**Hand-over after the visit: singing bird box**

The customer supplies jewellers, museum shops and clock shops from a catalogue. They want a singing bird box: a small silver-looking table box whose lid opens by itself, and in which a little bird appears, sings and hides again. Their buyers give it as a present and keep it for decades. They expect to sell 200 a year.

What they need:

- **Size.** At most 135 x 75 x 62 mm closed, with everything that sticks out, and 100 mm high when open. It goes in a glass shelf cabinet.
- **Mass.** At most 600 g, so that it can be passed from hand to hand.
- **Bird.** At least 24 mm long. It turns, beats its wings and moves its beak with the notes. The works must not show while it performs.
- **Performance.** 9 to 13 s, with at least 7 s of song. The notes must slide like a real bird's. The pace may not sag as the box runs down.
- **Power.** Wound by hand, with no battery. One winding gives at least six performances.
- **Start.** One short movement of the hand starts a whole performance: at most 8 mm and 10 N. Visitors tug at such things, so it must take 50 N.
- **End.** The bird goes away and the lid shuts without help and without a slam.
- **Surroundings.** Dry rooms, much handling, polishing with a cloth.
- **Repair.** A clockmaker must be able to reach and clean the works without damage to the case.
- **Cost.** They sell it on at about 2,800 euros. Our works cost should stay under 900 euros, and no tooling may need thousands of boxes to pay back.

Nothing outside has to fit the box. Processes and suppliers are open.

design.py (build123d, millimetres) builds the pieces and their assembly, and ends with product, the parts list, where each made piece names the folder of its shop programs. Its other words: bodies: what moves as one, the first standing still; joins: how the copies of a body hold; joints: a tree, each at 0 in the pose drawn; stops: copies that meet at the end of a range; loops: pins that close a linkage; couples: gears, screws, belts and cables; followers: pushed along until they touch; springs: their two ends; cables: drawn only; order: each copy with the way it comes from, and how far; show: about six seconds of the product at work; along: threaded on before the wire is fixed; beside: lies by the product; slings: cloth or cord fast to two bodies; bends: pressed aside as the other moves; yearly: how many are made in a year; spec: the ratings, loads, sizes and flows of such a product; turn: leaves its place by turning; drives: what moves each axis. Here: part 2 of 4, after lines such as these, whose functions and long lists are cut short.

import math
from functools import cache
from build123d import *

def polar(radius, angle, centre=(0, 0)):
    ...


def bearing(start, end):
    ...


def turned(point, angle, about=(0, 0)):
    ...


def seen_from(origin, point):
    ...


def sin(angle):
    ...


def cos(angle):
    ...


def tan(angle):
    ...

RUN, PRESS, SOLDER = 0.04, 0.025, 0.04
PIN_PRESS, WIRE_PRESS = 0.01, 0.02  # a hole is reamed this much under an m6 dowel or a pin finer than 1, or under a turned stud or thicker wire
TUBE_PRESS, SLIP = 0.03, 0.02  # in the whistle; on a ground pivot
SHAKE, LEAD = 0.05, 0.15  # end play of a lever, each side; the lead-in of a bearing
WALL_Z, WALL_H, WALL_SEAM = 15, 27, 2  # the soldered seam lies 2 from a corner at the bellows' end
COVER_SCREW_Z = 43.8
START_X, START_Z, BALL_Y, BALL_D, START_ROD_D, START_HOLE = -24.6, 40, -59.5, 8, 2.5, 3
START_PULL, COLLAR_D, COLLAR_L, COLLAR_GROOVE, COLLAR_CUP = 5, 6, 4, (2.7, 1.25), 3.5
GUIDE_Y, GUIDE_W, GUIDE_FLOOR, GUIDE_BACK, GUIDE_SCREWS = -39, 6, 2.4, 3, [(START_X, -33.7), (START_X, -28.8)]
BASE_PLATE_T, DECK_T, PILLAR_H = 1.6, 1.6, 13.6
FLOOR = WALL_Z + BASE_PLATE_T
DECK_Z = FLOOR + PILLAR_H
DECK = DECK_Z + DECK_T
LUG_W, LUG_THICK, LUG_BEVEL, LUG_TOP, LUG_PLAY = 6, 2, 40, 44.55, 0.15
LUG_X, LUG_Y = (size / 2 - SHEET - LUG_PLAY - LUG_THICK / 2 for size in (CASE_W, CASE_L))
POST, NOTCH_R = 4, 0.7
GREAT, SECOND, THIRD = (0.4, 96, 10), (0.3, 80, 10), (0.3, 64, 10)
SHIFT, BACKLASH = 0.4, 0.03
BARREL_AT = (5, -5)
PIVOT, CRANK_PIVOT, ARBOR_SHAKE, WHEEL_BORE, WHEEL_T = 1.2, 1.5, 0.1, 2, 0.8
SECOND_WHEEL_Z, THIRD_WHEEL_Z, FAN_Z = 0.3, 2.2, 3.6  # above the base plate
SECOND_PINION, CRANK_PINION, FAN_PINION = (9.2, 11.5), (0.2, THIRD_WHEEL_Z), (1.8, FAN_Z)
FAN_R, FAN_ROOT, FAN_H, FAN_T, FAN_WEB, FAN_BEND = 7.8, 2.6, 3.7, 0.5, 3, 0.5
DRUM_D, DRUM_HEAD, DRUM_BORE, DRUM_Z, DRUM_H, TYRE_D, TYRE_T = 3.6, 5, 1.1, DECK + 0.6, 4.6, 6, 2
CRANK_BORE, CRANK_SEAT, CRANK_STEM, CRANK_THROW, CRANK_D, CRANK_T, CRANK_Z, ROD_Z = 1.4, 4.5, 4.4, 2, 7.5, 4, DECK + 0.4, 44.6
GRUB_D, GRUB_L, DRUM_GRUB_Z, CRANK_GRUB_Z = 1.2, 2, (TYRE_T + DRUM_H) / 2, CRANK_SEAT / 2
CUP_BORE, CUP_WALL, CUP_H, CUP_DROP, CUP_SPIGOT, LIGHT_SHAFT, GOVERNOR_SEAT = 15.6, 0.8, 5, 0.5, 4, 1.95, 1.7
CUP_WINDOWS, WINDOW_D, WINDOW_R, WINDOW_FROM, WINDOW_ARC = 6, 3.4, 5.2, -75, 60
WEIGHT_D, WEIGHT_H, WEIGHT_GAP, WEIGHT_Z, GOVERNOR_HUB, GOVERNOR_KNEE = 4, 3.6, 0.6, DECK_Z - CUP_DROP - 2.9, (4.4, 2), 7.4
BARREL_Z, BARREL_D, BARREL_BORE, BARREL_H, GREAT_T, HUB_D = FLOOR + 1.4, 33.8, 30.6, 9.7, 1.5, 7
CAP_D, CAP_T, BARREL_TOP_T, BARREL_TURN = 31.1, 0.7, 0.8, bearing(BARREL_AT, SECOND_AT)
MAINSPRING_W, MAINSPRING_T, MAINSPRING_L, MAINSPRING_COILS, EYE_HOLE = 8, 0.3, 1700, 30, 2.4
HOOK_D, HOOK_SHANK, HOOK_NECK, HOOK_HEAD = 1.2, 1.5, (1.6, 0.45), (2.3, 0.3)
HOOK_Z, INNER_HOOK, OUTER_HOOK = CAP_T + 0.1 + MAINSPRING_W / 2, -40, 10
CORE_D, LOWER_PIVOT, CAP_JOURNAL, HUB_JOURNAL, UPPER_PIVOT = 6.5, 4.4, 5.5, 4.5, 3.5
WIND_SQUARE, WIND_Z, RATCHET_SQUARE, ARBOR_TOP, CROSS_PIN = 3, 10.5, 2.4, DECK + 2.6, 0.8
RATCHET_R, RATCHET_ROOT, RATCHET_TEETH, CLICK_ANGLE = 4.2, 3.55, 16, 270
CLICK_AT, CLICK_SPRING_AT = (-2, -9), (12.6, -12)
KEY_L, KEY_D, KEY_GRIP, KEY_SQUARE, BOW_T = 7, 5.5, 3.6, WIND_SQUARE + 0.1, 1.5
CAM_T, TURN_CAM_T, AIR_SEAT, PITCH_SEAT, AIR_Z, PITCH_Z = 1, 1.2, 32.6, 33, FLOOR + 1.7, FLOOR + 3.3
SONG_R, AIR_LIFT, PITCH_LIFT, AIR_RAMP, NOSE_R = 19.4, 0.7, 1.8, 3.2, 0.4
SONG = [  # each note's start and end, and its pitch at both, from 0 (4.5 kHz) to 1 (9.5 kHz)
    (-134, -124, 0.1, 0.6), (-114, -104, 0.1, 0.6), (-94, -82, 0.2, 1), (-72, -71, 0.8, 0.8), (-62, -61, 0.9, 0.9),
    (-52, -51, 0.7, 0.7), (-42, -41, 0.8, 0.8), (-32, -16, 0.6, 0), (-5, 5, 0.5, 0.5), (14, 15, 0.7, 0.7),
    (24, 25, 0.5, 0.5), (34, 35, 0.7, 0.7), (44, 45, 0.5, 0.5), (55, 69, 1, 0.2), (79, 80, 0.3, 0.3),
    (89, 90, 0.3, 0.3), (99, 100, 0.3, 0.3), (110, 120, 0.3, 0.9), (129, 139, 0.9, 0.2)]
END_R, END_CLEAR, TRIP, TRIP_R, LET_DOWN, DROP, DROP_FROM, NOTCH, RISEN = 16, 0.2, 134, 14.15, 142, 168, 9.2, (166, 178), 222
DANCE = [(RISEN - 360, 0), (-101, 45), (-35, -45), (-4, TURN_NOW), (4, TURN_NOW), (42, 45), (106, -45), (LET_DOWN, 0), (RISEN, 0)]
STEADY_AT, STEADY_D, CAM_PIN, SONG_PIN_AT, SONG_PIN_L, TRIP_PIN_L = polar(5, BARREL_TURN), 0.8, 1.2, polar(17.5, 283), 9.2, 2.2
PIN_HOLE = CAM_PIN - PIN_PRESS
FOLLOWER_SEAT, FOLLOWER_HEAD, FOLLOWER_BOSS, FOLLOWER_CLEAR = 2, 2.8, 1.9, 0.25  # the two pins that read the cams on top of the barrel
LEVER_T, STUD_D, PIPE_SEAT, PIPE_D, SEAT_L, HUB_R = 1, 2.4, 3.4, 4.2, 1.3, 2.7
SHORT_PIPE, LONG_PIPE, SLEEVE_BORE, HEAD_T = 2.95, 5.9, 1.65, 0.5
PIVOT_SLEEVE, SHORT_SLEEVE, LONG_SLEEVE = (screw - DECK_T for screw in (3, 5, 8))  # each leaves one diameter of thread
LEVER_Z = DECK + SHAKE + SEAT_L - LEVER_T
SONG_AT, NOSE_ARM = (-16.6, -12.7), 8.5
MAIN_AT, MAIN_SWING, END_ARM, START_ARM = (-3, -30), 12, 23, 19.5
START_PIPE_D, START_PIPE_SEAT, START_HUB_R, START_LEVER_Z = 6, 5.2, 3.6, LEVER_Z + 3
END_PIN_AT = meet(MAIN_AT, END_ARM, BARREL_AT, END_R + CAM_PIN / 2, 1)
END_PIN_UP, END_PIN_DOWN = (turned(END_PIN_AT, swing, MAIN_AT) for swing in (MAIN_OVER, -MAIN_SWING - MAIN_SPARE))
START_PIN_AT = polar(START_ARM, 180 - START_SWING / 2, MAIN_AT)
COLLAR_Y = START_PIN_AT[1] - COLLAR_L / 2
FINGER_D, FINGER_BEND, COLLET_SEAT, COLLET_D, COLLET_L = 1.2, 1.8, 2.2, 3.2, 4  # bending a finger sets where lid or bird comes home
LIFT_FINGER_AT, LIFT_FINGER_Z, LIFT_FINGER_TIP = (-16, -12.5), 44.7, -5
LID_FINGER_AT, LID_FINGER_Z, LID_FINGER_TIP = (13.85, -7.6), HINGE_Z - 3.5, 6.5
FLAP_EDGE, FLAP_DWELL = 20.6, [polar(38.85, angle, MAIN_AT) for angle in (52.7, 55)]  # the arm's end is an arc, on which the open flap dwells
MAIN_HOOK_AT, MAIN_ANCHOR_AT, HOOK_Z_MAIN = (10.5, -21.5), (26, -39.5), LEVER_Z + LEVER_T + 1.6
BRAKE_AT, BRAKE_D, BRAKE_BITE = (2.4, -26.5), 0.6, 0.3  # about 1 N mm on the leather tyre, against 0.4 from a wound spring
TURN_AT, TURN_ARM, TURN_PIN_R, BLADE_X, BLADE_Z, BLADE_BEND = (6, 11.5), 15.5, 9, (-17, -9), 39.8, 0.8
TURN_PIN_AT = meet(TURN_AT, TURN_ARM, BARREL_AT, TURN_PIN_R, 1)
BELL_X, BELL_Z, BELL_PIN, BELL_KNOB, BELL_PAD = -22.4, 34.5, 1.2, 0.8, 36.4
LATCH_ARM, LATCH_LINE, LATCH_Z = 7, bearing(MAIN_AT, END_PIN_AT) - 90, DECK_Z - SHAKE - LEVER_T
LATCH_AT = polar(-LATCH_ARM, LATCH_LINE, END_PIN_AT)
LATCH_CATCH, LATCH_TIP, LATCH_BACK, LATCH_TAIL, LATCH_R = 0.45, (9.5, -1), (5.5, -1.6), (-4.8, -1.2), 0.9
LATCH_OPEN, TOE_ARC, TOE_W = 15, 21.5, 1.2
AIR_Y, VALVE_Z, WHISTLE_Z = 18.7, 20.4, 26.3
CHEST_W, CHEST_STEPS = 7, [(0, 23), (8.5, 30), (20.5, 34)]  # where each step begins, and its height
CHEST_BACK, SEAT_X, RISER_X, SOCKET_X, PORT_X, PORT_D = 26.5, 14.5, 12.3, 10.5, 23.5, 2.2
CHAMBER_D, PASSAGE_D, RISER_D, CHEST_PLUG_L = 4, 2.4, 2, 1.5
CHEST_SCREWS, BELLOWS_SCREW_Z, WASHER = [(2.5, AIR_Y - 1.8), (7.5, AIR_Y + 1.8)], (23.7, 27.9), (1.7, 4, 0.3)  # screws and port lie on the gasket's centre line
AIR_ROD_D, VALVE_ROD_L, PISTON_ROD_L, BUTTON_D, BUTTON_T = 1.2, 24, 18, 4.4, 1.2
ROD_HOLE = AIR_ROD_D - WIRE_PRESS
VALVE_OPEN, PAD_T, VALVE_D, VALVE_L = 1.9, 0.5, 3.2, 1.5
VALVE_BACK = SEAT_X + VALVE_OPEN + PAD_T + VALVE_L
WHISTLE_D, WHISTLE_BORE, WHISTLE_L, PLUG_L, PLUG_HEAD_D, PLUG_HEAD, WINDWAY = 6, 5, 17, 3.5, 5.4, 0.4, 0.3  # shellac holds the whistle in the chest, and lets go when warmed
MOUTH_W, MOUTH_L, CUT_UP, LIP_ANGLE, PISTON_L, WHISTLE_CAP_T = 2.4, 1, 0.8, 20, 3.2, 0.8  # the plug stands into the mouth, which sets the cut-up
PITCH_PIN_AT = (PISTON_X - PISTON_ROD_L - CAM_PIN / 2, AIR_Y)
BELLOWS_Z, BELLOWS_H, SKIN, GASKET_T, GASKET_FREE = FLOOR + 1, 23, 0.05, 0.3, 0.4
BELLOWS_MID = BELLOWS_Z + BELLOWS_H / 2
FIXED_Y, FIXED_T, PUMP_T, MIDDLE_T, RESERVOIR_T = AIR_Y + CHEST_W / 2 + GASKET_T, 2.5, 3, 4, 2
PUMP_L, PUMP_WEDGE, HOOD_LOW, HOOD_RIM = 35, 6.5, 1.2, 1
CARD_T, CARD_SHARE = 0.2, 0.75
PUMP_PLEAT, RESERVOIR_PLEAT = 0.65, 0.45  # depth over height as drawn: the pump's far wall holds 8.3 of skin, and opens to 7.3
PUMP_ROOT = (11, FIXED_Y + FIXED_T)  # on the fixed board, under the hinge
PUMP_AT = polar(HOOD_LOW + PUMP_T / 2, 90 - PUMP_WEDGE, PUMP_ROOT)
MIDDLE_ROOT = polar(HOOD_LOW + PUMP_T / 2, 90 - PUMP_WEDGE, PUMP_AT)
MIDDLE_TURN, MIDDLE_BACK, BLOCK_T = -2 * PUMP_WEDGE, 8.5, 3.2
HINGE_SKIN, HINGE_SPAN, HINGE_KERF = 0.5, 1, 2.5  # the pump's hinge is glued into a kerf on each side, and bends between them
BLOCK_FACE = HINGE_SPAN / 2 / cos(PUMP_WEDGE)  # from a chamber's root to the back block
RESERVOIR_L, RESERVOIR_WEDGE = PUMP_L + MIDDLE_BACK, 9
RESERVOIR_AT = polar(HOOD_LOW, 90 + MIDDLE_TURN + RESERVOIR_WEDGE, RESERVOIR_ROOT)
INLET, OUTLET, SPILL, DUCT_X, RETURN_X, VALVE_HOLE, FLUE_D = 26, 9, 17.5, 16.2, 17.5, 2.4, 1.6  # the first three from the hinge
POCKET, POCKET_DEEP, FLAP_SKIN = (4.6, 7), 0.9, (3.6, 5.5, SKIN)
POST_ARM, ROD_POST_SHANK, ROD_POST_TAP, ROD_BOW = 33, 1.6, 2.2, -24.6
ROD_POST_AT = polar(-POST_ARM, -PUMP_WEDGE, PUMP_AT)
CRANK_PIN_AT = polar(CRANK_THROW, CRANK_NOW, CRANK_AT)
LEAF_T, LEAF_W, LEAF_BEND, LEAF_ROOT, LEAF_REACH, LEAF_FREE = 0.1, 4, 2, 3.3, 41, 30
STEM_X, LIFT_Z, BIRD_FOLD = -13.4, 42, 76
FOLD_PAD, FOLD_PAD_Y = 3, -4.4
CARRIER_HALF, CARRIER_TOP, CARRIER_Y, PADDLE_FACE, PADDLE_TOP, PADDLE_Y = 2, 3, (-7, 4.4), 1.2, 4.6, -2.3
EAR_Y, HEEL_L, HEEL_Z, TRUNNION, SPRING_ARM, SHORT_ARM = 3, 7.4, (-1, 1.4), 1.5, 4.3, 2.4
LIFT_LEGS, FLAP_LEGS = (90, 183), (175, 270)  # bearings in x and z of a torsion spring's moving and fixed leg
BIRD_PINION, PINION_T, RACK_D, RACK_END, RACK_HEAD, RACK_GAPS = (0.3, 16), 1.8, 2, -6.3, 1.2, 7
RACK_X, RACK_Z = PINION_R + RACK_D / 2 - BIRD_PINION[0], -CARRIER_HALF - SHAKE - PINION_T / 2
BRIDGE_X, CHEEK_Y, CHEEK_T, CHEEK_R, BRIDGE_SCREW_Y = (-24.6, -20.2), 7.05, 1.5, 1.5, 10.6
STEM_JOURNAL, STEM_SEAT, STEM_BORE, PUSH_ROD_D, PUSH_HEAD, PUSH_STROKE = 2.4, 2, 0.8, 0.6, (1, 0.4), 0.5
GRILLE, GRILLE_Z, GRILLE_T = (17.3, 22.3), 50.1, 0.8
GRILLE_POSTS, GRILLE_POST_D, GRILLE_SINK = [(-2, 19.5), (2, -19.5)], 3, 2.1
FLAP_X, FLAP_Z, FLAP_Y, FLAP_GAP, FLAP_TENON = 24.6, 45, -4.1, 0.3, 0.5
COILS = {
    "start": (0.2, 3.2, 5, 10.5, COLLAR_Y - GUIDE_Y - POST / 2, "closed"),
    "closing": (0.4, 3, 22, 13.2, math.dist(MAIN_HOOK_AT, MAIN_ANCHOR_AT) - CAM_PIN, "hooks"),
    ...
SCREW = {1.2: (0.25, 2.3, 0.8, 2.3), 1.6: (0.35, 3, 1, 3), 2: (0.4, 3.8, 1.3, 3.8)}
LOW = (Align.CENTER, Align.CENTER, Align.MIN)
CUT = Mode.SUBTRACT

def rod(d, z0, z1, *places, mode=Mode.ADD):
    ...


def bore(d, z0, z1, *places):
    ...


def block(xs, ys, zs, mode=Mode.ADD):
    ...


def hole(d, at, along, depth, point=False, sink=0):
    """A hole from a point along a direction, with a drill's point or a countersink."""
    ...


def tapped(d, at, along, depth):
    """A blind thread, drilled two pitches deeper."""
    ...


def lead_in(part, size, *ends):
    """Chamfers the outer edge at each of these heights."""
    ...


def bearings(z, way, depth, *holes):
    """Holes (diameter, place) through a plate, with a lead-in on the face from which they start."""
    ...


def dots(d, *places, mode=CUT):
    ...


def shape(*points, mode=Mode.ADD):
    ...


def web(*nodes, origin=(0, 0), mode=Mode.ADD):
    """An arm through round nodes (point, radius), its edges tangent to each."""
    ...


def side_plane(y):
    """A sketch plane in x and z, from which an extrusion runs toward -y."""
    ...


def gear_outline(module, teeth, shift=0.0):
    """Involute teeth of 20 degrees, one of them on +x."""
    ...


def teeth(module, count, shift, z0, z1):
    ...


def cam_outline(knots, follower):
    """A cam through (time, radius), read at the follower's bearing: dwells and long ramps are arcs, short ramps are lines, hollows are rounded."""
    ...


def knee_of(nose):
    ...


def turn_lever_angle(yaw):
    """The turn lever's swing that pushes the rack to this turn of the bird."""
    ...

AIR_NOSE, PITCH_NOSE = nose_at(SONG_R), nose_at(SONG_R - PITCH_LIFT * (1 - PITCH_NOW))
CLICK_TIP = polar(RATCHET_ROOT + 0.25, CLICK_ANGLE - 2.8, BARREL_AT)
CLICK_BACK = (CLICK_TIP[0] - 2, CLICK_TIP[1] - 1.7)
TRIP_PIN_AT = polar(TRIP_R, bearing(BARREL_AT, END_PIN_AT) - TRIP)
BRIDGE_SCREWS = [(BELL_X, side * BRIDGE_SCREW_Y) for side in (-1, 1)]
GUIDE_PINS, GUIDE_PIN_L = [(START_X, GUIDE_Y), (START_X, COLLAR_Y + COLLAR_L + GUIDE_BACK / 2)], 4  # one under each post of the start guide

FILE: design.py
def lug(*heights):
    top, slope = LUG_TOP - WALL_Z, LUG_THICK * tan(LUG_BEVEL)
    with BuildPart() as bar:
        with BuildSketch(side_plane(LUG_W / 2)):
            shape((-LUG_THICK / 2, 0), (LUG_THICK / 2, 0), (LUG_THICK / 2, top), (-LUG_THICK / 2, top + slope))
        extrude(amount=LUG_W)
        for z in heights:
            hole(1.2, (LUG_THICK / 2, 0, z - WALL_Z), (-1, 0, 0), LUG_THICK)
    return bar.part


def make_lug():
    return lug(COVER_SCREW_Z)


def make_spring_lug():
    return lug(COVER_SCREW_Z, BELLOWS_MID)


def make_start_guide():
    """A fork: its front post guides the rod, and the collar stops against each post. Two dowels take a sideways tug."""
    across, home, high = (-GUIDE_W / 2, GUIDE_W / 2), COLLAR_Y + COLLAR_L - GUIDE_Y, START_Z + GUIDE_W / 2 - DECK
    with BuildPart() as guide:
        block(across, (-POST / 2, home + GUIDE_BACK), (0, high))
        block(across, (POST / 2, home), (GUIDE_FLOOR, high), CUT)
        hole(START_ROD_D + 0.05, (0, -POST / 2, START_Z - DECK), (0, 1, 0), POST)
        for _, y in GUIDE_SCREWS:
            hole(1.7, (0, y - GUIDE_Y, GUIDE_FLOOR), (0, 0, -1), GUIDE_FLOOR, sink=SCREW[1.6][3])
        for _, y in GUIDE_PINS:
            hole(CAM_PIN + SLIP, (0, y - GUIDE_Y, 0), (0, 0, 1), GUIDE_PIN_L - DECK_T + 0.2, point=True)
    return guide.part


def make_flap_post():
    with BuildPart() as post:
        Box(POST, POST, FLAP_Z + POST / 2 - DECK_Z, align=LOW)
        hole(1.6, (0, -POST / 2, FLAP_Z - DECK_Z), (0, 1, 0), POST)
        hole(0.4, (0, -POST / 2, FLAP_Z - SPRING_ARM - DECK_Z), (0, 1, 0), 1.5, point=True)
    return post.part


def make_grille_post():
    high = GRILLE_Z - DECK
    with BuildPart() as post:
        rod(2 + PRESS, -DECK_T, 0)
        rod(GRILLE_POST_D, 0, high)
        lead_in(post, 0.2, -DECK_T)
        tapped(1.2, (0, 0, high), (0, 0, -1), 3)
    return post.part


# ---------------------------------------------------------------- spring motor and train


def make_barrel():
    """The song cams slip on against its shoulders, are clocked by one pin from the great wheel, and are soldered."""
    air, pitch, top = AIR_Z + CAM_T - BARREL_Z, PITCH_Z + CAM_T - BARREL_Z, BARREL_H + CAM_T + TURN_CAM_T + 0.1
    with BuildPart() as barrel:
        rod(AIR_SEAT - SOLDER, 0, air)
        rod(PITCH_SEAT - SOLDER, air, pitch)
        rod(BARREL_D, pitch, BARREL_H - GREAT_T)
        rod(HUB_D + PRESS, BARREL_H, top)
        lead_in(barrel, 0.15, 0, top)
        teeth(*GREAT[:2], -SHIFT, BARREL_H - GREAT_T, BARREL_H)
        bore(BARREL_BORE, 0, BARREL_H - BARREL_TOP_T)
        bore(CAP_D, 0, CAP_T)
        bore(HUB_JOURNAL, 0, top)
        bore(STEADY_D - PIN_PRESS, BARREL_H - BARREL_TOP_T, BARREL_H, turned(STEADY_AT, -BARREL_TURN))
        bore(STEADY_D - PIN_PRESS, BARREL_H - GREAT_T, BARREL_H, turned(SONG_PIN_AT, -BARREL_TURN))
        hole(HOOK_D, (*polar(BARREL_D / 2, OUTER_HOOK - BARREL_TURN), HOOK_Z), (*polar(-1, OUTER_HOOK - BARREL_TURN), 0), 2)
    return barrel.part


def make_barrel_cap():
    with BuildPart() as cap:
        rod(CAP_D + 0.04, 0, CAP_T)
        lead_in(cap, 0.1, CAP_T)
        bore(CAP_JOURNAL, 0, CAP_T)
    return cap.part


CROSS_PIN_Z = DECK + SHAKE + LEVER_T + CROSS_PIN / 2 + 0.1


def make_barrel_arbor():
    """Heights are from the floor."""
    core = BARREL_Z + CAP_T + SHAKE, BARREL_Z + BARREL_H - BARREL_TOP_T - SHAKE
    with BuildPart() as arbor:
        rod(1.4 * WIND_SQUARE, WIND_Z, WALL_Z)
        rod(LOWER_PIVOT - RUN, WALL_Z, FLOOR + SHAKE)
        rod(CAP_JOURNAL - RUN, FLOOR + SHAKE, core[0])
        rod(CORE_D, *core)
        rod(HUB_JOURNAL - RUN, core[1], DECK_Z - SHAKE)
        rod(UPPER_PIVOT - RUN, DECK_Z - SHAKE, DECK + SHAKE)
        rod(1.35 * RATCHET_SQUARE, DECK + SHAKE, ARBOR_TOP)
        lead_in(arbor, 0.3, WIND_Z, ARBOR_TOP)
        for square, foot, head in ((WIND_SQUARE, WIND_Z, WALL_Z), (RATCHET_SQUARE, DECK + SHAKE, ARBOR_TOP)):
            with BuildSketch(Plane.XY.offset(foot)):
                Circle(square)
                Rectangle(square, square, mode=CUT)
            extrude(amount=head - foot, mode=CUT)
        hole(CROSS_PIN - PIN_PRESS, (-RATCHET_SQUARE / 2, 0, CROSS_PIN_Z), (1, 0, 0), RATCHET_SQUARE)
        hole(HOOK_D, (*polar(CORE_D / 2, INNER_HOOK), BARREL_Z + HOOK_Z), (*polar(-1, INNER_HOOK), 0), HOOK_SHANK + 0.3, point=True)
    return arbor.part


def make_spring_hook():
    """Pressed in up to its neck; the spring's eye passes over the head and draws in under it."""
    with BuildPart() as hook:
        rod(HOOK_D + WIRE_PRESS, -HOOK_SHANK, 0)
        rod(HOOK_NECK[0], 0, HOOK_NECK[1])
        rod(HOOK_HEAD[0], HOOK_NECK[1], HOOK_NECK[1] + HOOK_HEAD[1])
        lead_in(hook, 0.15, -HOOK_SHANK)
    return hook.part


def make_mainspring():
    """Wound clockwise from the arbor outward, with an eye at each end; the first and last coil rise over the hooks."""
    first, last, over, halves = CORE_D / 2 + 0.01, BARREL_BORE / 2 - MAINSPRING_T - 0.01, 0.95, 2 * MAINSPRING_COILS - 4
    inner = [first + over + (last - first - 2 * over) * k / halves for k in range(halves + 1)]
    ends = [(r, -180 * k) for k, r in enumerate([first, first + over / 2, *inner, last - over / 2, last])]
    with BuildPart() as spring:
        with BuildSketch():
            with BuildLine():
                for out in (0, MAINSPRING_T):
                    for (r0, a0), (r1, a1) in zip(ends, ends[1:]):
                        ThreePointArc(polar(r0 + out, a0), polar((r0 + r1) / 2 + out, a0 - 90, polar((r0 - r1) / 2, a0)), polar(r1 + out, a1))
                for r, a in (ends[0], ends[-1]):
                    Line(polar(r, a), polar(r + MAINSPRING_T, a))
            make_face()
        extrude(amount=MAINSPRING_W, dir=(0, 0, 1))
        for r, angle, way in ((first - 0.45, INNER_HOOK, -1), (last - 0.3, OUTER_HOOK, 1)):
            centre = polar(way * (EYE_HOLE - HOOK_NECK[0]) / 2, angle + 90, polar(r, angle))
            hole(EYE_HOLE, (*centre, MAINSPRING_W / 2), (*polar(1, angle), 0), MAINSPRING_T + 0.65)
    return spring.part


def make_ratchet():
    step = 360 / RATCHET_TEETH
    with BuildPart() as ratchet:
        with BuildSketch():
            shape(*[polar(r, CLICK_ANGLE + step * k + a) for k in range(RATCHET_TEETH) for r, a in ((RATCHET_ROOT, 0), (RATCHET_R, 0), (RATCHET_R, 2.5))])
            Rectangle(RATCHET_SQUARE + 0.15, RATCHET_SQUARE + 0.15, mode=CUT)
        extrude(amount=LEVER_T)
    return ratchet.part


def make_click():
    with BuildPart() as click:
        with BuildSketch():
            web((CLICK_AT, 2.1), (CLICK_BACK, 0.9), origin=CLICK_AT)
            web((CLICK_BACK, 0.9), (CLICK_TIP, 0.15), origin=CLICK_AT)
            dots(STUD_D)
        extrude(amount=LEVER_T)
    return click.part


def make_key_pipe():
    with BuildPart() as pipe:
        rod(KEY_D, -KEY_L, 0)
        lead_in(pipe, 0.3, 0)
        bore(WIND_SQUARE, -KEY_L, 0)
        with Locations((0, 0, -KEY_GRIP)):
            Box(KEY_SQUARE, KEY_SQUARE, KEY_GRIP, align=LOW, mode=CUT)
        block((-(BOW_T + SOLDER) / 2, (BOW_T + SOLDER) / 2), (-KEY_D, KEY_D), (-KEY_L, -KEY_GRIP - 0.6), CUT)
    return pipe.part


def make_key_bow():
    with BuildPart() as bow:
        with BuildSketch():
            for side in (-1, 1):
                web(((0, 0), 1.4), ((side * 6.5, -0.5), 2.8))
                dots(2.6, (side * 6.5, -0.5))
            shape((-3.2, 1.4), (3.2, 1.4), (3.2, 3), (-3.2, 3), mode=CUT)
        extrude(amount=BOW_T)
    return bow.part


def wheel(module, count):
    """Crossed out to two arms."""
    rim = module * (count / 2 - 1.65) - 1.1
    with BuildSketch() as windows:
        Circle(rim)
        Circle(2.6, mode=CUT)
        with PolarLocations(0, 2):
            Rectangle(2 * rim + 1, 1.3, mode=CUT)
        fillet(windows.vertices(), 0.8)
    outline = gear_outline(module, count, -SHIFT)
    with BuildPart() as part:
        extrude(outline, amount=WHEEL_T, dir=(0, 0, 1))
        extrude(windows.sketch, amount=WHEEL_T, mode=CUT)
        bore(WHEEL_BORE, 0, WHEEL_T)
    return part.part


def make_second_wheel():
    return wheel(*SECOND[:2])


def make_third_wheel():
    return wheel(*THIRD[:2])


PIVOT_FOOT, SHOULDER_TOP = -BASE_PLATE_T + 0.2, PILLAR_H - ARBOR_SHAKE


def make_second_pinion():
    with BuildPart() as arbor:
        rod(PIVOT - RUN, PIVOT_FOOT, PILLAR_H + DECK_T)
        rod(WHEEL_BORE + PRESS, ARBOR_SHAKE, SECOND_WHEEL_Z + WHEEL_T)
        rod(2.8, SECOND_WHEEL_Z + WHEEL_T, SHOULDER_TOP)
        lead_in(arbor, 0.25, PIVOT_FOOT, PILLAR_H + DECK_T)
        lead_in(arbor, 0.1, ARBOR_SHAKE)
        teeth(GREAT[0], GREAT[2], SHIFT, *SECOND_PINION)
    return arbor.part


def light_arbor(stage, pinion, shaft, pivot, seat, top):
    """A pinion at the foot with a seat above it, a shaft in steps of (diameter, top), and a second seat past the upper plate."""
    with BuildPart() as arbor:
        rod(PIVOT - RUN, PIVOT_FOOT, ARBOR_SHAKE)
        rod(WHEEL_BORE + PRESS, ARBOR_SHAKE, pinion[1] + WHEEL_T)
        for d, end in (*shaft, (pivot - RUN, PILLAR_H + DECK_T + 0.3), (seat - SLIP, top)):
            rod(d, pinion[1], end)
        lead_in(arbor, 0.25, PIVOT_FOOT, top)
        teeth(stage[0], stage[2], SHIFT, *pinion)
    return arbor.part


def make_crank_pinion():
    return light_arbor(SECOND, CRANK_PINION, [(LIGHT_SHAFT, SHOULDER_TOP)], CRANK_PIVOT, CRANK_BORE, CRANK_Z - FLOOR + CRANK_SEAT)


def make_fan_pinion():
    shaft = [(LIGHT_SHAFT, WEIGHT_Z - GOVERNOR_HUB[1] / 2 - FLOOR), (GOVERNOR_SEAT + PRESS, SHOULDER_TOP - CUP_DROP - CUP_WALL)]
    return light_arbor(THIRD, FAN_PINION, shaft, PIVOT, DRUM_BORE, DRUM_Z - FLOOR + DRUM_H)


def angle_section(thickness, radius, foot, high):
    """A flat foot along -x that is bent up into a leg; the leg's outer face is x = 0."""
    outer = radius + thickness
    with BuildSketch() as section:
        with BuildLine():
            FilletPolyline((-foot, 0), (0, 0), (0, high), radius=outer)
            FilletPolyline((-foot, thickness), (-thickness, thickness), (-thickness, high), radius=radius)
            Line((-foot, 0), (-foot, thickness))
            Line((0, high), (-thickness, high))
        make_face()
    return section.sketch


def make_fan():
    blade = angle_section(FAN_T, FAN_BEND, FAN_WEB + FAN_T / 2, FAN_H)
    with BuildPart() as fan:
        Box(2 * FAN_ROOT - 1.2, 2 * FAN_WEB, FAN_T, align=LOW)
        for side in (-1, 1):
            block((0, side * FAN_ROOT), (-side * FAN_WEB, -side * 1.3), (0, FAN_T))
            extrude(Plane((side * FAN_ROOT, side * FAN_T / 2, 0), (0, side, 0), (side, 0, 0)) * blade, amount=FAN_R - FAN_ROOT, dir=(side, 0, 0))
        bore(WHEEL_BORE, 0, FAN_T)
    return fan.part


def make_governor_hub():
    across, high = GOVERNOR_HUB
    with BuildPart() as hub:
        rod(across, -high / 2, high / 2)
        lead_in(hub, 0.1, -high / 2, high / 2)
        hole(GOVERNOR_SEAT, (0, 0, -high / 2), (0, 0, 1), high, sink=GOVERNOR_SEAT + 0.1)
        for side in (-1, 1):
            hole(0.4, (side * across / 2, 0, 0), (-side, 0, 0), across / 2)
    return hub.part


def make_governor_weight():
    with BuildPart() as weight:
        rod(WEIGHT_D, -WEIGHT_H / 2, WEIGHT_H / 2)
        lead_in(weight, 0.15, -WEIGHT_H / 2, WEIGHT_H / 2)
        hole(0.4, (-WEIGHT_D / 2, 0, 0), (1, 0, 0), WEIGHT_D / 2 + 0.7, point=True)
    return weight.part


def make_governor_cup():
    """It hangs by a spigot, which is the fan's upper bearing; a shoulder keeps it clear of the main lever's screw."""
    with BuildPart() as cup:
        rod(CUP_BORE + 2 * CUP_WALL, -CUP_H, 0)
        rod(CUP_SPIGOT + 2, 0, CUP_DROP)
        rod(CUP_SPIGOT + PRESS, CUP_DROP, CUP_DROP + DECK_T)
        lead_in(cup, 0.15, -CUP_H, CUP_DROP + DECK_T)
        bore(CUP_BORE, -CUP_H, -CUP_WALL)
        bearings(-CUP_WALL, 1, CUP_WALL + CUP_DROP + DECK_T, (PIVOT, (0, 0)))
        with PolarLocations(WINDOW_R, CUP_WINDOWS):
            bore(WINDOW_D, -CUP_WALL, 0)
    return cup.part


def make_brake_drum():
    with BuildPart() as drum:
        rod(DRUM_D, 0, DRUM_H)
        rod(DRUM_HEAD, TYRE_T, DRUM_H)
        lead_in(drum, 0.1, 0, DRUM_H)
        bore(DRUM_BORE, 0, DRUM_H)
        tapped(GRUB_D, (DRUM_HEAD / 2, 0, DRUM_GRUB_Z), (-1, 0, 0), DRUM_HEAD / 2)
    return drum.part


def make_brake_tyre():
    with BuildPart() as tyre:
        rod(TYRE_D, 0, TYRE_T)
        bore(DRUM_D + SOLDER, 0, TYRE_T)
    return tyre.part


def make_crank():
    top = ROD_Z - SHAKE - CRANK_Z
    with BuildPart() as crank:
        rod(CRANK_STEM, 0, top)
        rod(CRANK_D, top - CRANK_T, top)
        lead_in(crank, 0.15, 0, top)
        hole(CRANK_BORE, (0, 0, 0), (0, 0, 1), CRANK_SEAT + 1, point=True)
        tapped(1.6, (CRANK_THROW, 0, top), (0, 0, -1), ROD_POST_TAP)
        tapped(GRUB_D, (0, CRANK_STEM / 2, CRANK_GRUB_Z), (0, -1, 0), CRANK_STEM / 2)
    return crank.part


def make_bellows_rod():
    """Bowed round the bird's carrier; its origin is the crank pin."""
    knee, waist = seen_from(CRANK_PIN_AT, (ROD_BOW, -9)), seen_from(CRANK_PIN_AT, ROD_POST_AT)
    with BuildPart() as link:
        with BuildSketch():
            SlotArc(Edge.make_tangent_arc(knee, (0, -1), (0, 0)), 2.4)
            web((knee, 1.25), ((knee[0], waist[1] - 14), 1.25), (waist, 1.25))
            dots(4.4, (0, 0), waist, mode=Mode.ADD)
            dots(STUD_D, (0, 0), waist)
        extrude(amount=LEVER_T)
    return link.part


# ---------------------------------------------------------------- cams


def plate_cam(outline, seat, *holes, thick=CAM_T):
    with BuildPart() as cam:
        extrude(outline, amount=thick, dir=(0, 0, 1))
        bore(seat, 0, thick)
        for d, at in holes:
            bore(d, 0, thick, at)
    return cam.part


def make_air_cam():
    low = SONG_R - AIR_LIFT
    knots = [knot for on, off, *_ in SONG for knot in ((on - AIR_RAMP, low), (on, SONG_R), (off, SONG_R), (off + AIR_RAMP, low))]
    return plate_cam(cam_outline(knots, bearing(BARREL_AT, AIR_NOSE)), AIR_SEAT, (STEADY_D + 0.05, SONG_PIN_AT))


def make_pitch_cam():
    knots = [(t, SONG_R - PITCH_LIFT * (1 - pitch)) for on, off, first, last in SONG for t, pitch in ((on - 1, first), (off + 1, last))]
    return plate_cam(cam_outline(knots, bearing(BARREL_AT, PITCH_NOSE)), PITCH_SEAT, (STEADY_D + 0.05, SONG_PIN_AT))


def make_end_cam():
    rim, edge, floor = END_R - END_CLEAR, math.dist(turned(END_PIN_AT, -DROP_FROM, MAIN_AT), BARREL_AT), math.dist(END_PIN_DOWN, BARREL_AT) - CAM_PIN / 2
    outline = cam_outline([(LET_DOWN, rim), (DROP, edge), (NOTCH[0], floor), (NOTCH[1], floor), (RISEN, rim)], bearing(BARREL_AT, END_PIN_AT))
    return plate_cam(outline, HUB_D, (STEADY_D + 0.1, STEADY_AT), (STEADY_D - PIN_PRESS, TRIP_PIN_AT))


def make_turn_cam():
    """The pin's path runs in sine waves from pose to pose; the cam lies one pin's radius inside it."""
    def path(t):
        t = (t - DANCE[0][0]) % 360 + DANCE[0][0]
        (t0, a), (t1, b) = next(pair for pair in zip(DANCE, DANCE[1:]) if t <= pair[1][0])
        pin = turned(TURN_PIN_AT, turn_lever_angle(a + (b - a) * (1 - cos(180 * (t - t0) / (t1 - t0))) / 2), TURN_AT)
        return Vector(turned(seen_from(BARREL_AT, pin), -t))

    points = [path(t) + (path(t + 0.1) - path(t - 0.1)).normalized().cross(Vector(0, 0, CAM_PIN / 2)) for t in range(360, 0, -4)]
    return plate_cam(Face(Wire([Edge.make_spline(points, periodic=True)])), HUB_D, (STEADY_D + 0.1, STEADY_AT), thick=TURN_CAM_T)


# ---------------------------------------------------------------- levers and their pivots


def pipe(length):
    with BuildPart() as bush:
        rod(PIPE_SEAT + PRESS, 0, SEAT_L)
        rod(PIPE_D, SEAT_L, length)
        lead_in(bush, 0.1, 0, length)
        bore(STUD_D, 0, length)
    return bush.part


def make_short_pipe():
    return pipe(SHORT_PIPE)


def make_long_pipe():
    return pipe(LONG_PIPE)


def make_start_pipe():
    """It turns on the main lever's pipe; z from the start lever's underside."""
    foot, top = LEVER_Z + LEVER_T + SHAKE - START_LEVER_Z, DECK + SHAKE + LONG_PIPE - START_LEVER_Z
    with BuildPart() as bush:
        rod(START_PIPE_D, foot, 0)
        rod(START_PIPE_SEAT - SOLDER, 0, top)
        lead_in(bush, 0.1, foot, top)
        bore(PIPE_D + 0.05, foot, top)
    return bush.part


def sleeve(bearing, length, flange=PIPE_SEAT):
    """The steel stud on which a lever turns; an M1.6 screw clamps it, and its flange keeps the lever on."""
    with BuildPart() as stud:
        rod(STUD_D - RUN, 0, length)
        rod(flange, bearing + 2 * SHAKE, length)
        lead_in(stud, 0.12, 0)
        bore(SLEEVE_BORE, 0, length)
    return stud.part


def make_pivot_sleeve():
    return sleeve(LEVER_T, PIVOT_SLEEVE)


def make_short_sleeve():
    return sleeve(SHORT_PIPE, SHORT_SLEEVE)


def make_long_sleeve():
    return sleeve(LONG_PIPE, LONG_SLEEVE, START_PIPE_SEAT)


def follower_pin(cam_z, top):
    """Pressed into its lever up to the head, and stout down to the upper plate's underside. Heights are from the floor."""
    tip, head = cam_z + FOLLOWER_CLEAR, LEVER_Z + LEVER_T
    with BuildPart() as pin:
        rod(CAM_PIN, tip, top)
        rod(FOLLOWER_SEAT - 0.1, DECK_Z + 0.2, LEVER_Z - 0.2)
        rod(FOLLOWER_SEAT + PRESS, LEVER_Z - 0.2, head)
        rod(FOLLOWER_HEAD, head, head + HEAD_T)
    return pin.part


def make_end_pin():
    return follower_pin(BARREL_Z + BARREL_H, START_LEVER_Z + LEVER_T)


def make_turn_pin():
    return follower_pin(BARREL_Z + BARREL_H + CAM_T, LEVER_Z + LEVER_T + HEAD_T)


def make_latch():
    """The trip pin runs along its toe, and still holds it open when the barrel stops: the toe has yet to be shortened. Shut, its tail lies on the banking pin."""
    face, back = LATCH_ARM + CAM_PIN / 2, LATCH_BACK[1]
    barrel = turned(seen_from(LATCH_AT, BARREL_AT), LATCH_OPEN - LATCH_LINE)
    toe = [polar(TRIP_R + (STEADY_D + TOE_W) / 2, bearing(barrel, LATCH_TIP) + angle, barrel) for angle in (1, TOE_ARC / 2, TOE_ARC)]
    with BuildPart() as latch:
        with BuildSketch():
            web((LATCH_TAIL, LATCH_R), ((0, 0), 2.1), (LATCH_BACK, LATCH_R), ((face + 1.2, back), 0.7))
            shape((face, back), LATCH_TIP, (face + 0.25, LATCH_CATCH), (face, LATCH_CATCH))
            SlotArc(Edge.make_three_point_arc(*toe), TOE_W)
            dots(STUD_D)
        extrude(amount=LEVER_T)
    return latch.part


def make_finger_collet():
    with BuildPart() as collet:
        rod(COLLET_SEAT + PRESS, 0, LEVER_T)
        rod(COLLET_D, LEVER_T, COLLET_L)
        lead_in(collet, 0.1, 0, COLLET_L)
        bore(FINGER_D + 0.05, 0, COLLET_L)
    return collet.part

def spring_post(foot):
    """Its head keeps a loop of the closing spring on."""
    high = HOOK_Z_MAIN + COILS["closing"][1] / 2 + SHAKE - foot
    with BuildPart() as post:
        rod(PIN_HOLE + WIRE_PRESS, 0, high)
        rod(2.4, high, high + HEAD_T)
        lead_in(post, 0.15, 0, high + HEAD_T)
    return post.part


def make_anchor_post():
    return spring_post(DECK_Z)


def make_hook_post():
    return spring_post(LEVER_Z)


def song_nose(nose):
    web((SONG_AT, HUB_R), (knee_of(nose), 1), (nose, NOSE_R), origin=SONG_AT)


def make_air_lever():
    """Its straight stretch swings the bell crank, and its tip opens the song valve."""
    edge = BELL_X - BELL_KNOB - 1
    with BuildPart() as lever:
        with BuildSketch():
            song_nose(AIR_NOSE)
            web((SONG_AT, 1.6), ((edge + 1.2, -7), 1.1), ((edge, -2.5), 1), ((edge, 3), 1), ((-20, 11.5), 1), ((-13, 17), 1), ((VALVE_BACK - VALVE_ROD_L - 1, AIR_Y + 0.3), 1), origin=SONG_AT)
            dots(PIPE_SEAT)
        extrude(amount=LEVER_T)
    return lever.part


def make_pitch_lever():
    with BuildPart() as lever:
        with BuildSketch():
            song_nose(PITCH_NOSE)
            web((SONG_AT, 1.6), ((-17.3, -3), 1), (PITCH_PIN_AT, 0.9), origin=SONG_AT)
            dots(2.8, seen_from(SONG_AT, PITCH_PIN_AT), mode=Mode.ADD)
            dots(PIN_HOLE, seen_from(SONG_AT, PITCH_PIN_AT))
            dots(PIPE_SEAT)
        extrude(amount=LEVER_T)
    return lever.part


def make_start_lever():
    """Its pin rides in the start collar, and its finger lifts the end pin out of the cam's notch and past the latch."""
    finger = polar(CAM_PIN / 2 + 0.8 + SHAKE, bearing(MAIN_AT, END_PIN_DOWN) - 90, END_PIN_DOWN)
    with BuildPart() as lever:
        with BuildSketch():
            web((START_PIN_AT, 1.4), (MAIN_AT, HUB_R), origin=MAIN_AT)
            web((MAIN_AT, 2), (polar(-5, bearing(MAIN_AT, END_PIN_DOWN), finger), 0.9), (finger, 0.8), origin=MAIN_AT)
            Circle(START_HUB_R)
            dots(START_PIPE_SEAT)
            dots(PIN_HOLE, seen_from(MAIN_AT, START_PIN_AT))
        extrude(amount=LEVER_T)
    return lever.part


def make_main_lever():
    """Two arms: to the end cam and the bird; to the brake, the flap and the lid."""
    wrist = ((FLAP_EDGE - 1.3, -7), 1.3)
    with BuildPart() as lever:
        with BuildSketch():
            web((MAIN_AT, 3), ((-10, -18.5), 1.6), (END_PIN_AT, FOLLOWER_BOSS), origin=MAIN_AT)
            web(((-10.5, -17), 1.4), (LIFT_FINGER_AT, 2.1), origin=MAIN_AT)
            web((MAIN_AT, 3), (BRAKE_AT, 2.1), (MAIN_HOOK_AT, 1.9), ((16.5, -15), 1.6), wrist, *[(at, 0.8) for at in FLAP_DWELL], wrist, origin=MAIN_AT)
            web(((FLAP_EDGE - 1.6, -7.8), 1.2), (LID_FINGER_AT, 2.1), origin=MAIN_AT)
            dots(PIPE_SEAT)
            dots(FOLLOWER_SEAT, seen_from(MAIN_AT, END_PIN_AT))
            dots(PIN_HOLE, seen_from(MAIN_AT, MAIN_HOOK_AT))
            dots(COLLET_SEAT, *[seen_from(MAIN_AT, p) for p in (LIFT_FINGER_AT, LID_FINGER_AT)])
        extrude(amount=LEVER_T)
    return lever.part


BLADE_FOOT = 4.6


def turn_lever_flat():
    """All of the turn lever but its blade."""
    left, right = (x - TURN_AT[0] for x in BLADE_X)
    with BuildSketch() as flat:
        web(((0, 0), HUB_R), (seen_from(TURN_AT, TURN_PIN_AT), FOLLOWER_BOSS))
        web(((0, 0), 2), ((-5, BLADE_FOOT - 1.1), 1.1), ((right - 1, BLADE_FOOT - 1.1), 1.1))
        dots(PIPE_SEAT)
        dots(FOLLOWER_SEAT, seen_from(TURN_AT, TURN_PIN_AT))
    return flat.sketch


def make_turn_lever():
    """Drawn as it stands when the bird folds: the blade is then square to the lift axis."""
    flat, blade = turn_lever_flat(), angle_section(LEVER_T, BLADE_BEND, BLADE_FOOT, BLADE_Z - LEVER_Z)
    with BuildPart() as lever:
        extrude(flat, amount=LEVER_T)
        extrude(Plane((BLADE_X[0] - TURN_AT[0], 0, 0), (0, -1, 0), (-1, 0, 0)) * blade, amount=BLADE_X[1] - BLADE_X[0], dir=(1, 0, 0))
    return lever.part


def make_bell_crank():
    """In x and z, about its pin."""
    reach, pad = STEM_X - BELL_X, BELL_PAD - BELL_Z
    with BuildPart() as crank:
        with BuildSketch():
            web(((0, 0), 1.1), ((0, AIR_Z + LEVER_T / 2 - BELL_Z + 2), 0.6))
            web(((0, AIR_Z + LEVER_T / 2 - BELL_Z + 2), 0.6), ((0, AIR_Z + LEVER_T / 2 - BELL_Z), BELL_KNOB))
            web(((0, 0), 1.5), ((reach - 2.5, pad - 1.6), 0.7), ((reach - 0.6, pad - 0.6), 0.6), ((reach + 0.5, pad - 0.6), 0.6))
            dots(BELL_PIN + RUN)
        extrude(amount=LEVER_T)
    return crank.part


# ---------------------------------------------------------------- wind chest and whistle


def make_wind_chest():
    """x and z as in the box; y from the whistle's axis."""
    back, front = (CHEST_BACK, 0, VALVE_Z), (CHEST_STEPS[1][0], 0, WHISTLE_Z)
    with BuildPart() as chest:
        for x, z in CHEST_STEPS:
            block((x, CHEST_BACK), (-CHEST_W / 2, CHEST_W / 2), (FLOOR, z))
        hole(CHAMBER_D, back, (-1, 0, 0), CHEST_BACK - SEAT_X)
        hole(PASSAGE_D, back, (-1, 0, 0), CHEST_BACK - RISER_X + RISER_D / 2 + 0.1)
        hole(AIR_ROD_D + 0.05, back, (-1, 0, 0), CHEST_BACK)
        hole(WHISTLE_D + 0.05, front, (1, 0, 0), SOCKET_X + PLUG_HEAD - front[0])
        hole(WHISTLE_BORE, front, (1, 0, 0), RISER_X + RISER_D / 2 + 0.1 - front[0])
        hole(RISER_D, (RISER_X, 0, CHEST_STEPS[1][1]), (0, 0, -1), CHEST_STEPS[1][1] - VALVE_Z - 0.2, point=True)
        hole(PORT_D, (PORT_X, CHEST_W / 2, VALVE_Z), (0, -1, 0), CHEST_W / 2)
        for z in BELLOWS_SCREW_Z:
            tapped(1.6, (PORT_X, CHEST_W / 2, z), (0, -1, 0), 3.2)
        for x, y in CHEST_SCREWS:
            tapped(1.6, (x, y - AIR_Y, FLOOR), (0, 0, 1), 3.1)
    return chest.part


def plug(d, length, through=0):
    with BuildPart() as part:
        rod(d, 0, length)
        lead_in(part, 0.1, 0, length)
        if through:
            bore(through, 0, length)
    return part.part


def make_chest_plug():
    return plug(CHAMBER_D + PRESS, CHEST_PLUG_L)


def make_riser_plug():
    return plug(RISER_D - SOLDER, 1)


def make_valve():
    return plug(VALVE_D, VALVE_L, ROD_HOLE)


def make_button():
    return plug(BUTTON_D, BUTTON_T, ROD_HOLE)


def make_piston():
    return plug(WHISTLE_BORE - RUN, PISTON_L, ROD_HOLE)


def make_valve_pad():
    with BuildPart() as pad:
        rod(VALVE_D, 0, PAD_T)
        bore(AIR_ROD_D, 0, PAD_T)
    return pad.part


JET_X, LIP_X, LIP_Z = WHISTLE_BORE / 2 - WINDWAY, WHISTLE_BORE / 2 - 0.05, PLUG_L + CUT_UP


def make_whistle():
    """Its mouth looks along +x; the lip is bevelled."""
    start, run_out = LIP_Z - MOUTH_L, LIP_Z + (WHISTLE_D / 2 - LIP_X) / tan(LIP_ANGLE)
    with BuildPart() as tube:
        rod(WHISTLE_D, 0, WHISTLE_L)
        bore(WHISTLE_BORE, 0, WHISTLE_L)
        with BuildSketch(side_plane(MOUTH_W / 2)):
            shape((1.5, start), (4, start), (4, run_out), (WHISTLE_D / 2, run_out), (LIP_X, LIP_Z), (1.5, LIP_Z))
        extrude(amount=MOUTH_W, mode=CUT)
    return tube.part


def make_whistle_plug():
    """Its head sets the cut-up. Its flat is the windway, and runs through the head, where the press tool clocks it to the mouth."""
    with BuildPart() as part:
        rod(PLUG_HEAD_D, -PLUG_HEAD, 0)
        rod(WHISTLE_BORE + TUBE_PRESS, 0, PLUG_L)
        lead_in(part, 0.1, PLUG_L)
        block((JET_X, 4), (-3, 3), (-PLUG_HEAD, PLUG_L), CUT)
    return part.part


def make_whistle_cap():
    with BuildPart() as cap:
        rod(WHISTLE_BORE + TUBE_PRESS, -1, 0)
        rod(WHISTLE_D, 0, WHISTLE_CAP_T)
        lead_in(cap, 0.15, -1, WHISTLE_CAP_T)
        bore(AIR_ROD_D + 0.1, -1, WHISTLE_CAP_T)
        bore(0.8, -1, WHISTLE_CAP_T, (0, 1.6), (0, -1.6))  # vents
    return cap.part


# ---------------------------------------------------------------- bellows
# A board lies along x, with y up its height from the middle and z through it.

PORT_Y, HINGE_STRIP = VALVE_Z - BELLOWS_MID, HINGE_SPAN + 2 * HINGE_KERF
SCREW_HOLES = [(PORT_X - PUMP_ROOT[0], z - BELLOWS_MID) for z in BELLOWS_SCREW_Z]


def flap_pocket(x, z, way):
    """The recess in which a flap lies; its hole is at x, and the flap is glued on below it."""
    with BuildSketch(Plane.XY.offset(z)) as pocket:
        with Locations((x, -0.8)):
            RectangleRounded(*POCKET, 1.1)
    extrude(pocket.sketch, amount=way * POCKET_DEEP, mode=CUT)


def on_middle(x):
    """Where a duct through the back block meets the middle board."""
    return (x - MIDDLE_ROOT[0]) / cos(MIDDLE_TURN)


def make_fixed_board():
    """Its inner face is z = 0, with the first chamber's inlet, the groove to its outlet, and the groove from the reservoir's duct to the port."""
    with BuildPart() as board:
        block((-PUMP_L, CHEST_BACK - PUMP_ROOT[0]), (-BELLOWS_H / 2, BELLOWS_H / 2), (0, FIXED_T))
        flap_pocket(-INLET, 0, 1)
        with BuildSketch():
            web(((-OUTLET, 0), VALVE_HOLE / 2), ((DUCT_X - PUMP_ROOT[0], 0), VALVE_HOLE / 2))
            web(*[((x - PUMP_ROOT[0], PORT_Y), VALVE_HOLE / 2) for x in (RETURN_X, PORT_X)])
        extrude(amount=1.2, mode=CUT)
        bore(VALVE_HOLE, 0, FIXED_T, (-INLET, 0))
        bore(PORT_D, 0, FIXED_T, (PORT_X - PUMP_ROOT[0], PORT_Y))
        bore(1.7, 0, FIXED_T, *SCREW_HOLES)
    return board.part


def make_middle_board():
    """The pump's side is z = 0, the reservoir's z = -MIDDLE_T: two outlets, the second inlet and the spill valve."""
    with BuildPart() as board:
        block((-PUMP_L, MIDDLE_BACK), (-BELLOWS_H / 2, BELLOWS_H / 2), (-MIDDLE_T, 0))
        flap_pocket(-INLET, 0, -1)
        for x in (-OUTLET, on_middle(DUCT_X), -SPILL):
            flap_pocket(x, -MIDDLE_T, 1)
        bore(VALVE_HOLE, -MIDDLE_T, 0, (-OUTLET, 0), (on_middle(DUCT_X), 0))
        bore(PORT_D, -MIDDLE_T, 0, (on_middle(RETURN_X), PORT_Y))
        for x, face, way in ((-INLET, 0, -1), (-SPILL, -MIDDLE_T, 1)):
            hole(VALVE_HOLE, (x, 0, face), (0, 0, way), MIDDLE_T - 0.9)
            hole(FLUE_D, (x, BELLOWS_H / 2, face + way * (MIDDLE_T - 1.85)), (0, -1, 0), BELLOWS_H)
    return board.part


def block_section():
    face = [seen_from(PUMP_ROOT, polar(BLOCK_FACE, angle, root)) for root, angle in ((PUMP_ROOT, 0), (MIDDLE_ROOT, MIDDLE_TURN))]
    back = CHEST_BACK - PUMP_ROOT[0]
    return [face[0], (back, 0), (back, BLOCK_T), (face[1][0] + (BLOCK_T - face[1][1]) / tan(MIDDLE_TURN), BLOCK_T), face[1]]


def make_back_block():
    """In plan, from the pump's root; z from the middle of its height."""
    with BuildPart() as part:
        with BuildSketch():
            shape(*block_section())
            with Locations(Location(seen_from(PUMP_ROOT, PUMP_AT), -PUMP_WEDGE)):
                Rectangle(HINGE_STRIP, HINGE_SKIN, mode=CUT)
        extrude(amount=BELLOWS_H / 2, both=True)
        for d, (x, z) in ((VALVE_HOLE, (DUCT_X - PUMP_ROOT[0], 0)), (PORT_D, (RETURN_X - PUMP_ROOT[0], PORT_Y)), *[(1.7, at) for at in SCREW_HOLES]):
            hole(d, (x, 0, z), (0, 1, 0), 6)
    return part.part


def make_pump_board():
    """In plan, from the middle of its hinge."""
    with BuildPart() as board:
        with BuildSketch():
            with Locations((-(PUMP_L + HINGE_SPAN / 2) / 2, 0)):
                Rectangle(PUMP_L - HINGE_SPAN / 2, PUMP_T)
            Rectangle(HINGE_STRIP, HINGE_SKIN, mode=CUT)
        extrude(amount=BELLOWS_H / 2, both=True)
        hole(ROD_POST_SHANK + 0.05, (-POST_ARM, 0, BELLOWS_H / 2), (0, 0, -1), 6, point=True)
    return board.part


def make_reservoir_board():
    """Its hinged end is bevelled to lie flush with the middle board's."""
    with BuildPart() as board:
        with BuildSketch(side_plane(BELLOWS_H / 2)):
            shape((HOOD_LOW * tan(RESERVOIR_WEDGE), 0), (RESERVOIR_L, 0), (RESERVOIR_L, RESERVOIR_T), ((HOOD_LOW + RESERVOIR_T) * tan(RESERVOIR_WEDGE), RESERVOIR_T))
        extrude(amount=BELLOWS_H)
    return board.part


def hood_former(length, wedge, pleat, wall):
    """A chamber, less a wall: a wedge along x, pleated inward on all four sides."""
    low, rim = HOOD_LOW / cos(wedge) + HOOD_LOW * sin(wedge) * tan(wedge), HOOD_RIM + wall * math.hypot(1, 2 * pleat)

    def level(share, depth, drop=0):
        edge, corners = rim + 2 * pleat * drop, []
        for end, way in ((edge, depth), (length - edge, -depth)):
            x = (end + way * low) / (1 - way * tan(wedge))
            high = low + x * tan(wedge)
            corners.append((x, BELLOWS_H / 2 - edge - depth * high, share * high - drop))
        return Wire.make_polygon([(x, -y, z) for x, y, z in corners] + corners[::-1])

    return Solid.make_loft([level(0, 0), level(0.5, pleat), level(1, 0, wall)], ruled=True)


def hood(length, wedge, pleat):
    outside, middle, inside = (hood_former(length, wedge, pleat, CARD_T + wall) for wall in (0, SKIN / 2, SKIN))
    flats = [Face(face.outer_wire()) for face in middle.faces() if face.center().Z > SKIN and face.center().X > length / 4]
    with BuildPart() as leather:
        block((0, length), (-BELLOWS_H / 2, BELLOWS_H / 2), (0, SKIN + CARD_T))
        block((HOOD_RIM, length - HOOD_RIM), (HOOD_RIM - BELLOWS_H / 2, BELLOWS_H / 2 - HOOD_RIM), (SKIN, SKIN + CARD_T), CUT)
        add(outside)
        add(inside, mode=CUT)
        for flat in flats:
            outward = flat.normal_at() * (-1 if inside.is_inside(flat.center() + flat.normal_at() * CARD_T) else 1)
            card = flat if outward.Z > 0.9 else flat.scale(CARD_SHARE, about=flat.center())
            add(Solid.extrude(card, outward * (CARD_T + SKIN / 2)))
    return leather.part


def on_block(high, off=0):
    """A point of the back block's face, or this far off it, in a chamber's x and z."""
    return off - BLOCK_FACE - high * tan(PUMP_WEDGE), high


def make_pump_leather():
    """At the hinge its rim runs on to the back block and is glued up its face, which roofs the outlet's groove"""
    thick = SKIN + CARD_T
    with BuildPart() as leather:
        add(hood(PUMP_L, PUMP_WEDGE, PUMP_PLEAT))
        with BuildSketch(side_plane(BELLOWS_H / 2)):
            shape((0, 0), on_block(0), on_block(HOOD_RIM), on_block(HOOD_RIM, thick), on_block(thick, thick), (0, thick))
        extrude(amount=BELLOWS_H)
    return leather.part


def make_reservoir_leather():
    return hood(RESERVOIR_L, RESERVOIR_WEDGE, RESERVOIR_PLEAT)


def strip(width, length, thickness):
    with BuildPart() as leather:
        Box(width, length, thickness, align=LOW)
    return leather.part


def make_hinge_leather():
    return strip(HINGE_STRIP, BELLOWS_H, HINGE_SKIN)


def make_flap_valve():
    return strip(*FLAP_SKIN)


def make_gasket():
    """Between wind chest and bellows, in x and z; the screws squeeze it by a quarter."""
    with BuildPart() as gasket:
        with BuildSketch():
            tower, top = CHEST_STEPS[2]
            shape((tower, BELLOWS_Z), (CHEST_BACK, BELLOWS_Z), (CHEST_BACK, top), (tower, top))
            dots(PORT_D + 0.4, (PORT_X, VALVE_Z))
            dots(1.8, *[(PORT_X, z) for z in BELLOWS_SCREW_Z])
        extrude(amount=GASKET_FREE)
    return gasket.part


ROD_POST_H = ROD_Z - SHAKE - BELLOWS_Z - BELLOWS_H


def make_rod_post():
    high = ROD_POST_H
    with BuildPart() as post:
        rod(ROD_POST_SHANK, -4.5, 0)
        rod(3.4, 0, high)
        lead_in(post, 0.2, -4.5, high)
        tapped(1.6, (0, 0, high), (0, 0, -1), ROD_POST_TAP)
    return post.part


LEAF_FROM = (0, LUG_Y - LUG_THICK / 2)
LEAF_TO = polar(RESERVOIR_T + LEAF_T + 0.01, 90 + MIDDLE_TURN + RESERVOIR_WEDGE, polar(LEAF_REACH, MIDDLE_TURN + RESERVOIR_WEDGE, RESERVOIR_AT))
LEAF_ANGLE, LEAF_L = -bearing((LEAF_ROOT, LEAF_FROM[1]), LEAF_TO), math.dist((LEAF_ROOT, LEAF_FROM[1]), LEAF_TO)


def make_pressure_spring():
    """A leaf on the end lug; it lies on z = 0 and rises toward the reservoir."""
    knee = LEAF_ROOT - LEAF_T * tan(LEAF_ANGLE / 2), LEAF_T
    tip = polar(LEAF_L, LEAF_ANGLE, (LEAF_ROOT, 0))
    with BuildPart() as leaf:
        with BuildSketch(side_plane(LEAF_W / 2)):
            with BuildLine():
                FilletPolyline((-LEAF_W / 2, 0), (LEAF_ROOT, 0), tip, radius=LEAF_BEND + LEAF_T)
                FilletPolyline((-LEAF_W / 2, LEAF_T), knee, polar(LEAF_T, LEAF_ANGLE + 90, tip), radius=LEAF_BEND)
                Line((-LEAF_W / 2, 0), (-LEAF_W / 2, LEAF_T))
                Line(tip, polar(LEAF_T, LEAF_ANGLE + 90, tip))
            make_face()
        extrude(amount=LEAF_W)
        bore(1.3, 0, LEAF_T)
    return leaf.part


# ---------------------------------------------------------------- bird carrier, grille and flap

CARRIER_HOLE, SPRING_HOLE, FLAP_HOLE = polar(SHORT_ARM, LIFT_LEGS[0]), polar(SPRING_ARM, LIFT_LEGS[1]), polar(SPRING_ARM, FLAP_LEGS[0])
EAR = 1.55
FOLD_PAD_TOP = LIFT_Z + (RACK_Z - EAR - (BRIDGE_X[1] + FOLD_PAD - STEM_X) * sin(BIRD_FOLD)) / cos(BIRD_FOLD)


def make_bridge():
    """About the lift axis. Its wall carries the bell crank and stops the carrier's heel."""
    xs, foot, outer = [x - STEM_X for x in BRIDGE_X], DECK - LIFT_Z, CHEEK_Y + CHEEK_T
    with BuildPart() as bridge:
        block(xs, (-outer, outer), (foot, HEEL_Z[0]))
        block(xs, (-BRIDGE_SCREW_Y - 2, BRIDGE_SCREW_Y + 2), (foot, foot + PIVOT_SLEEVE))
        for side in (-1, 1):
            block((xs[0], CHEEK_R), (side * CHEEK_Y, side * outer), (-CHEEK_R, CHEEK_R))
        block((xs[0], xs[1]), (-LEVER_T / 2 - SHAKE, LEVER_T / 2 + SHAKE), (foot, BELL_Z - LIFT_Z + 2), CUT)
        bore(1.7, foot, foot + PIVOT_SLEEVE, *[(x - STEM_X, y) for x, y in BRIDGE_SCREWS])
        hole(TRUNNION + RUN, (0, -outer, 0), (0, 1, 0), 2 * outer)
        hole(BELL_PIN - PIN_PRESS, (BELL_X - STEM_X, -outer, BELL_Z - LIFT_Z), (0, 1, 0), outer + 4, point=True)
        hole(0.4, (SPRING_HOLE[0], outer, SPRING_HOLE[1]), (0, -1, 0), CHEEK_T)
    return bridge.part


def make_fold_pad():
    """On the bridge's wall; the carrier's ear meets it before the folded bird can touch the flap."""
    return strip(FOLD_PAD, FOLD_PAD, FOLD_PAD)


def make_carrier():
    """About the lift axis: a body for the stem, a paddle for the lift finger, a heel, and two ears for the rack."""
    with BuildPart() as carrier:
        block((-CARRIER_HALF, CARRIER_HALF), (PADDLE_Y, CARRIER_Y[1]), (-CARRIER_HALF, CARRIER_TOP))
        block((-PADDLE_FACE, PADDLE_FACE), (CARRIER_Y[0], PADDLE_Y), (-CARRIER_HALF, PADDLE_TOP))
        block((0, CARRIER_HALF), (-EAR_Y, PADDLE_Y), (-CARRIER_HALF, HEEL_Z[0]))
        block((-HEEL_L, 0), (EAR_Y, CARRIER_Y[1]), HEEL_Z)
        for side in (-1, 1):
            block((0.4, RACK_X + EAR), (side * EAR_Y, side * CARRIER_Y[1]), (RACK_Z - EAR, RACK_Z + EAR + 0.4))
        bore(STEM_JOURNAL, -CARRIER_HALF, CARRIER_TOP)
        hole(RACK_D, (RACK_X, -CARRIER_Y[1], RACK_Z), (0, 1, 0), 2 * CARRIER_Y[1])
        hole(TRUNNION - PIN_PRESS, (0, CARRIER_Y[0], 0), (0, 1, 0), 4, point=True)
        hole(TRUNNION - PIN_PRESS, (0, CARRIER_Y[1], 0), (0, -1, 0), 2.3, point=True)
        hole(0.4, (CARRIER_HOLE[0], CARRIER_Y[1], CARRIER_HOLE[1]), (0, -1, 0), 1.2, point=True)
    return carrier.part
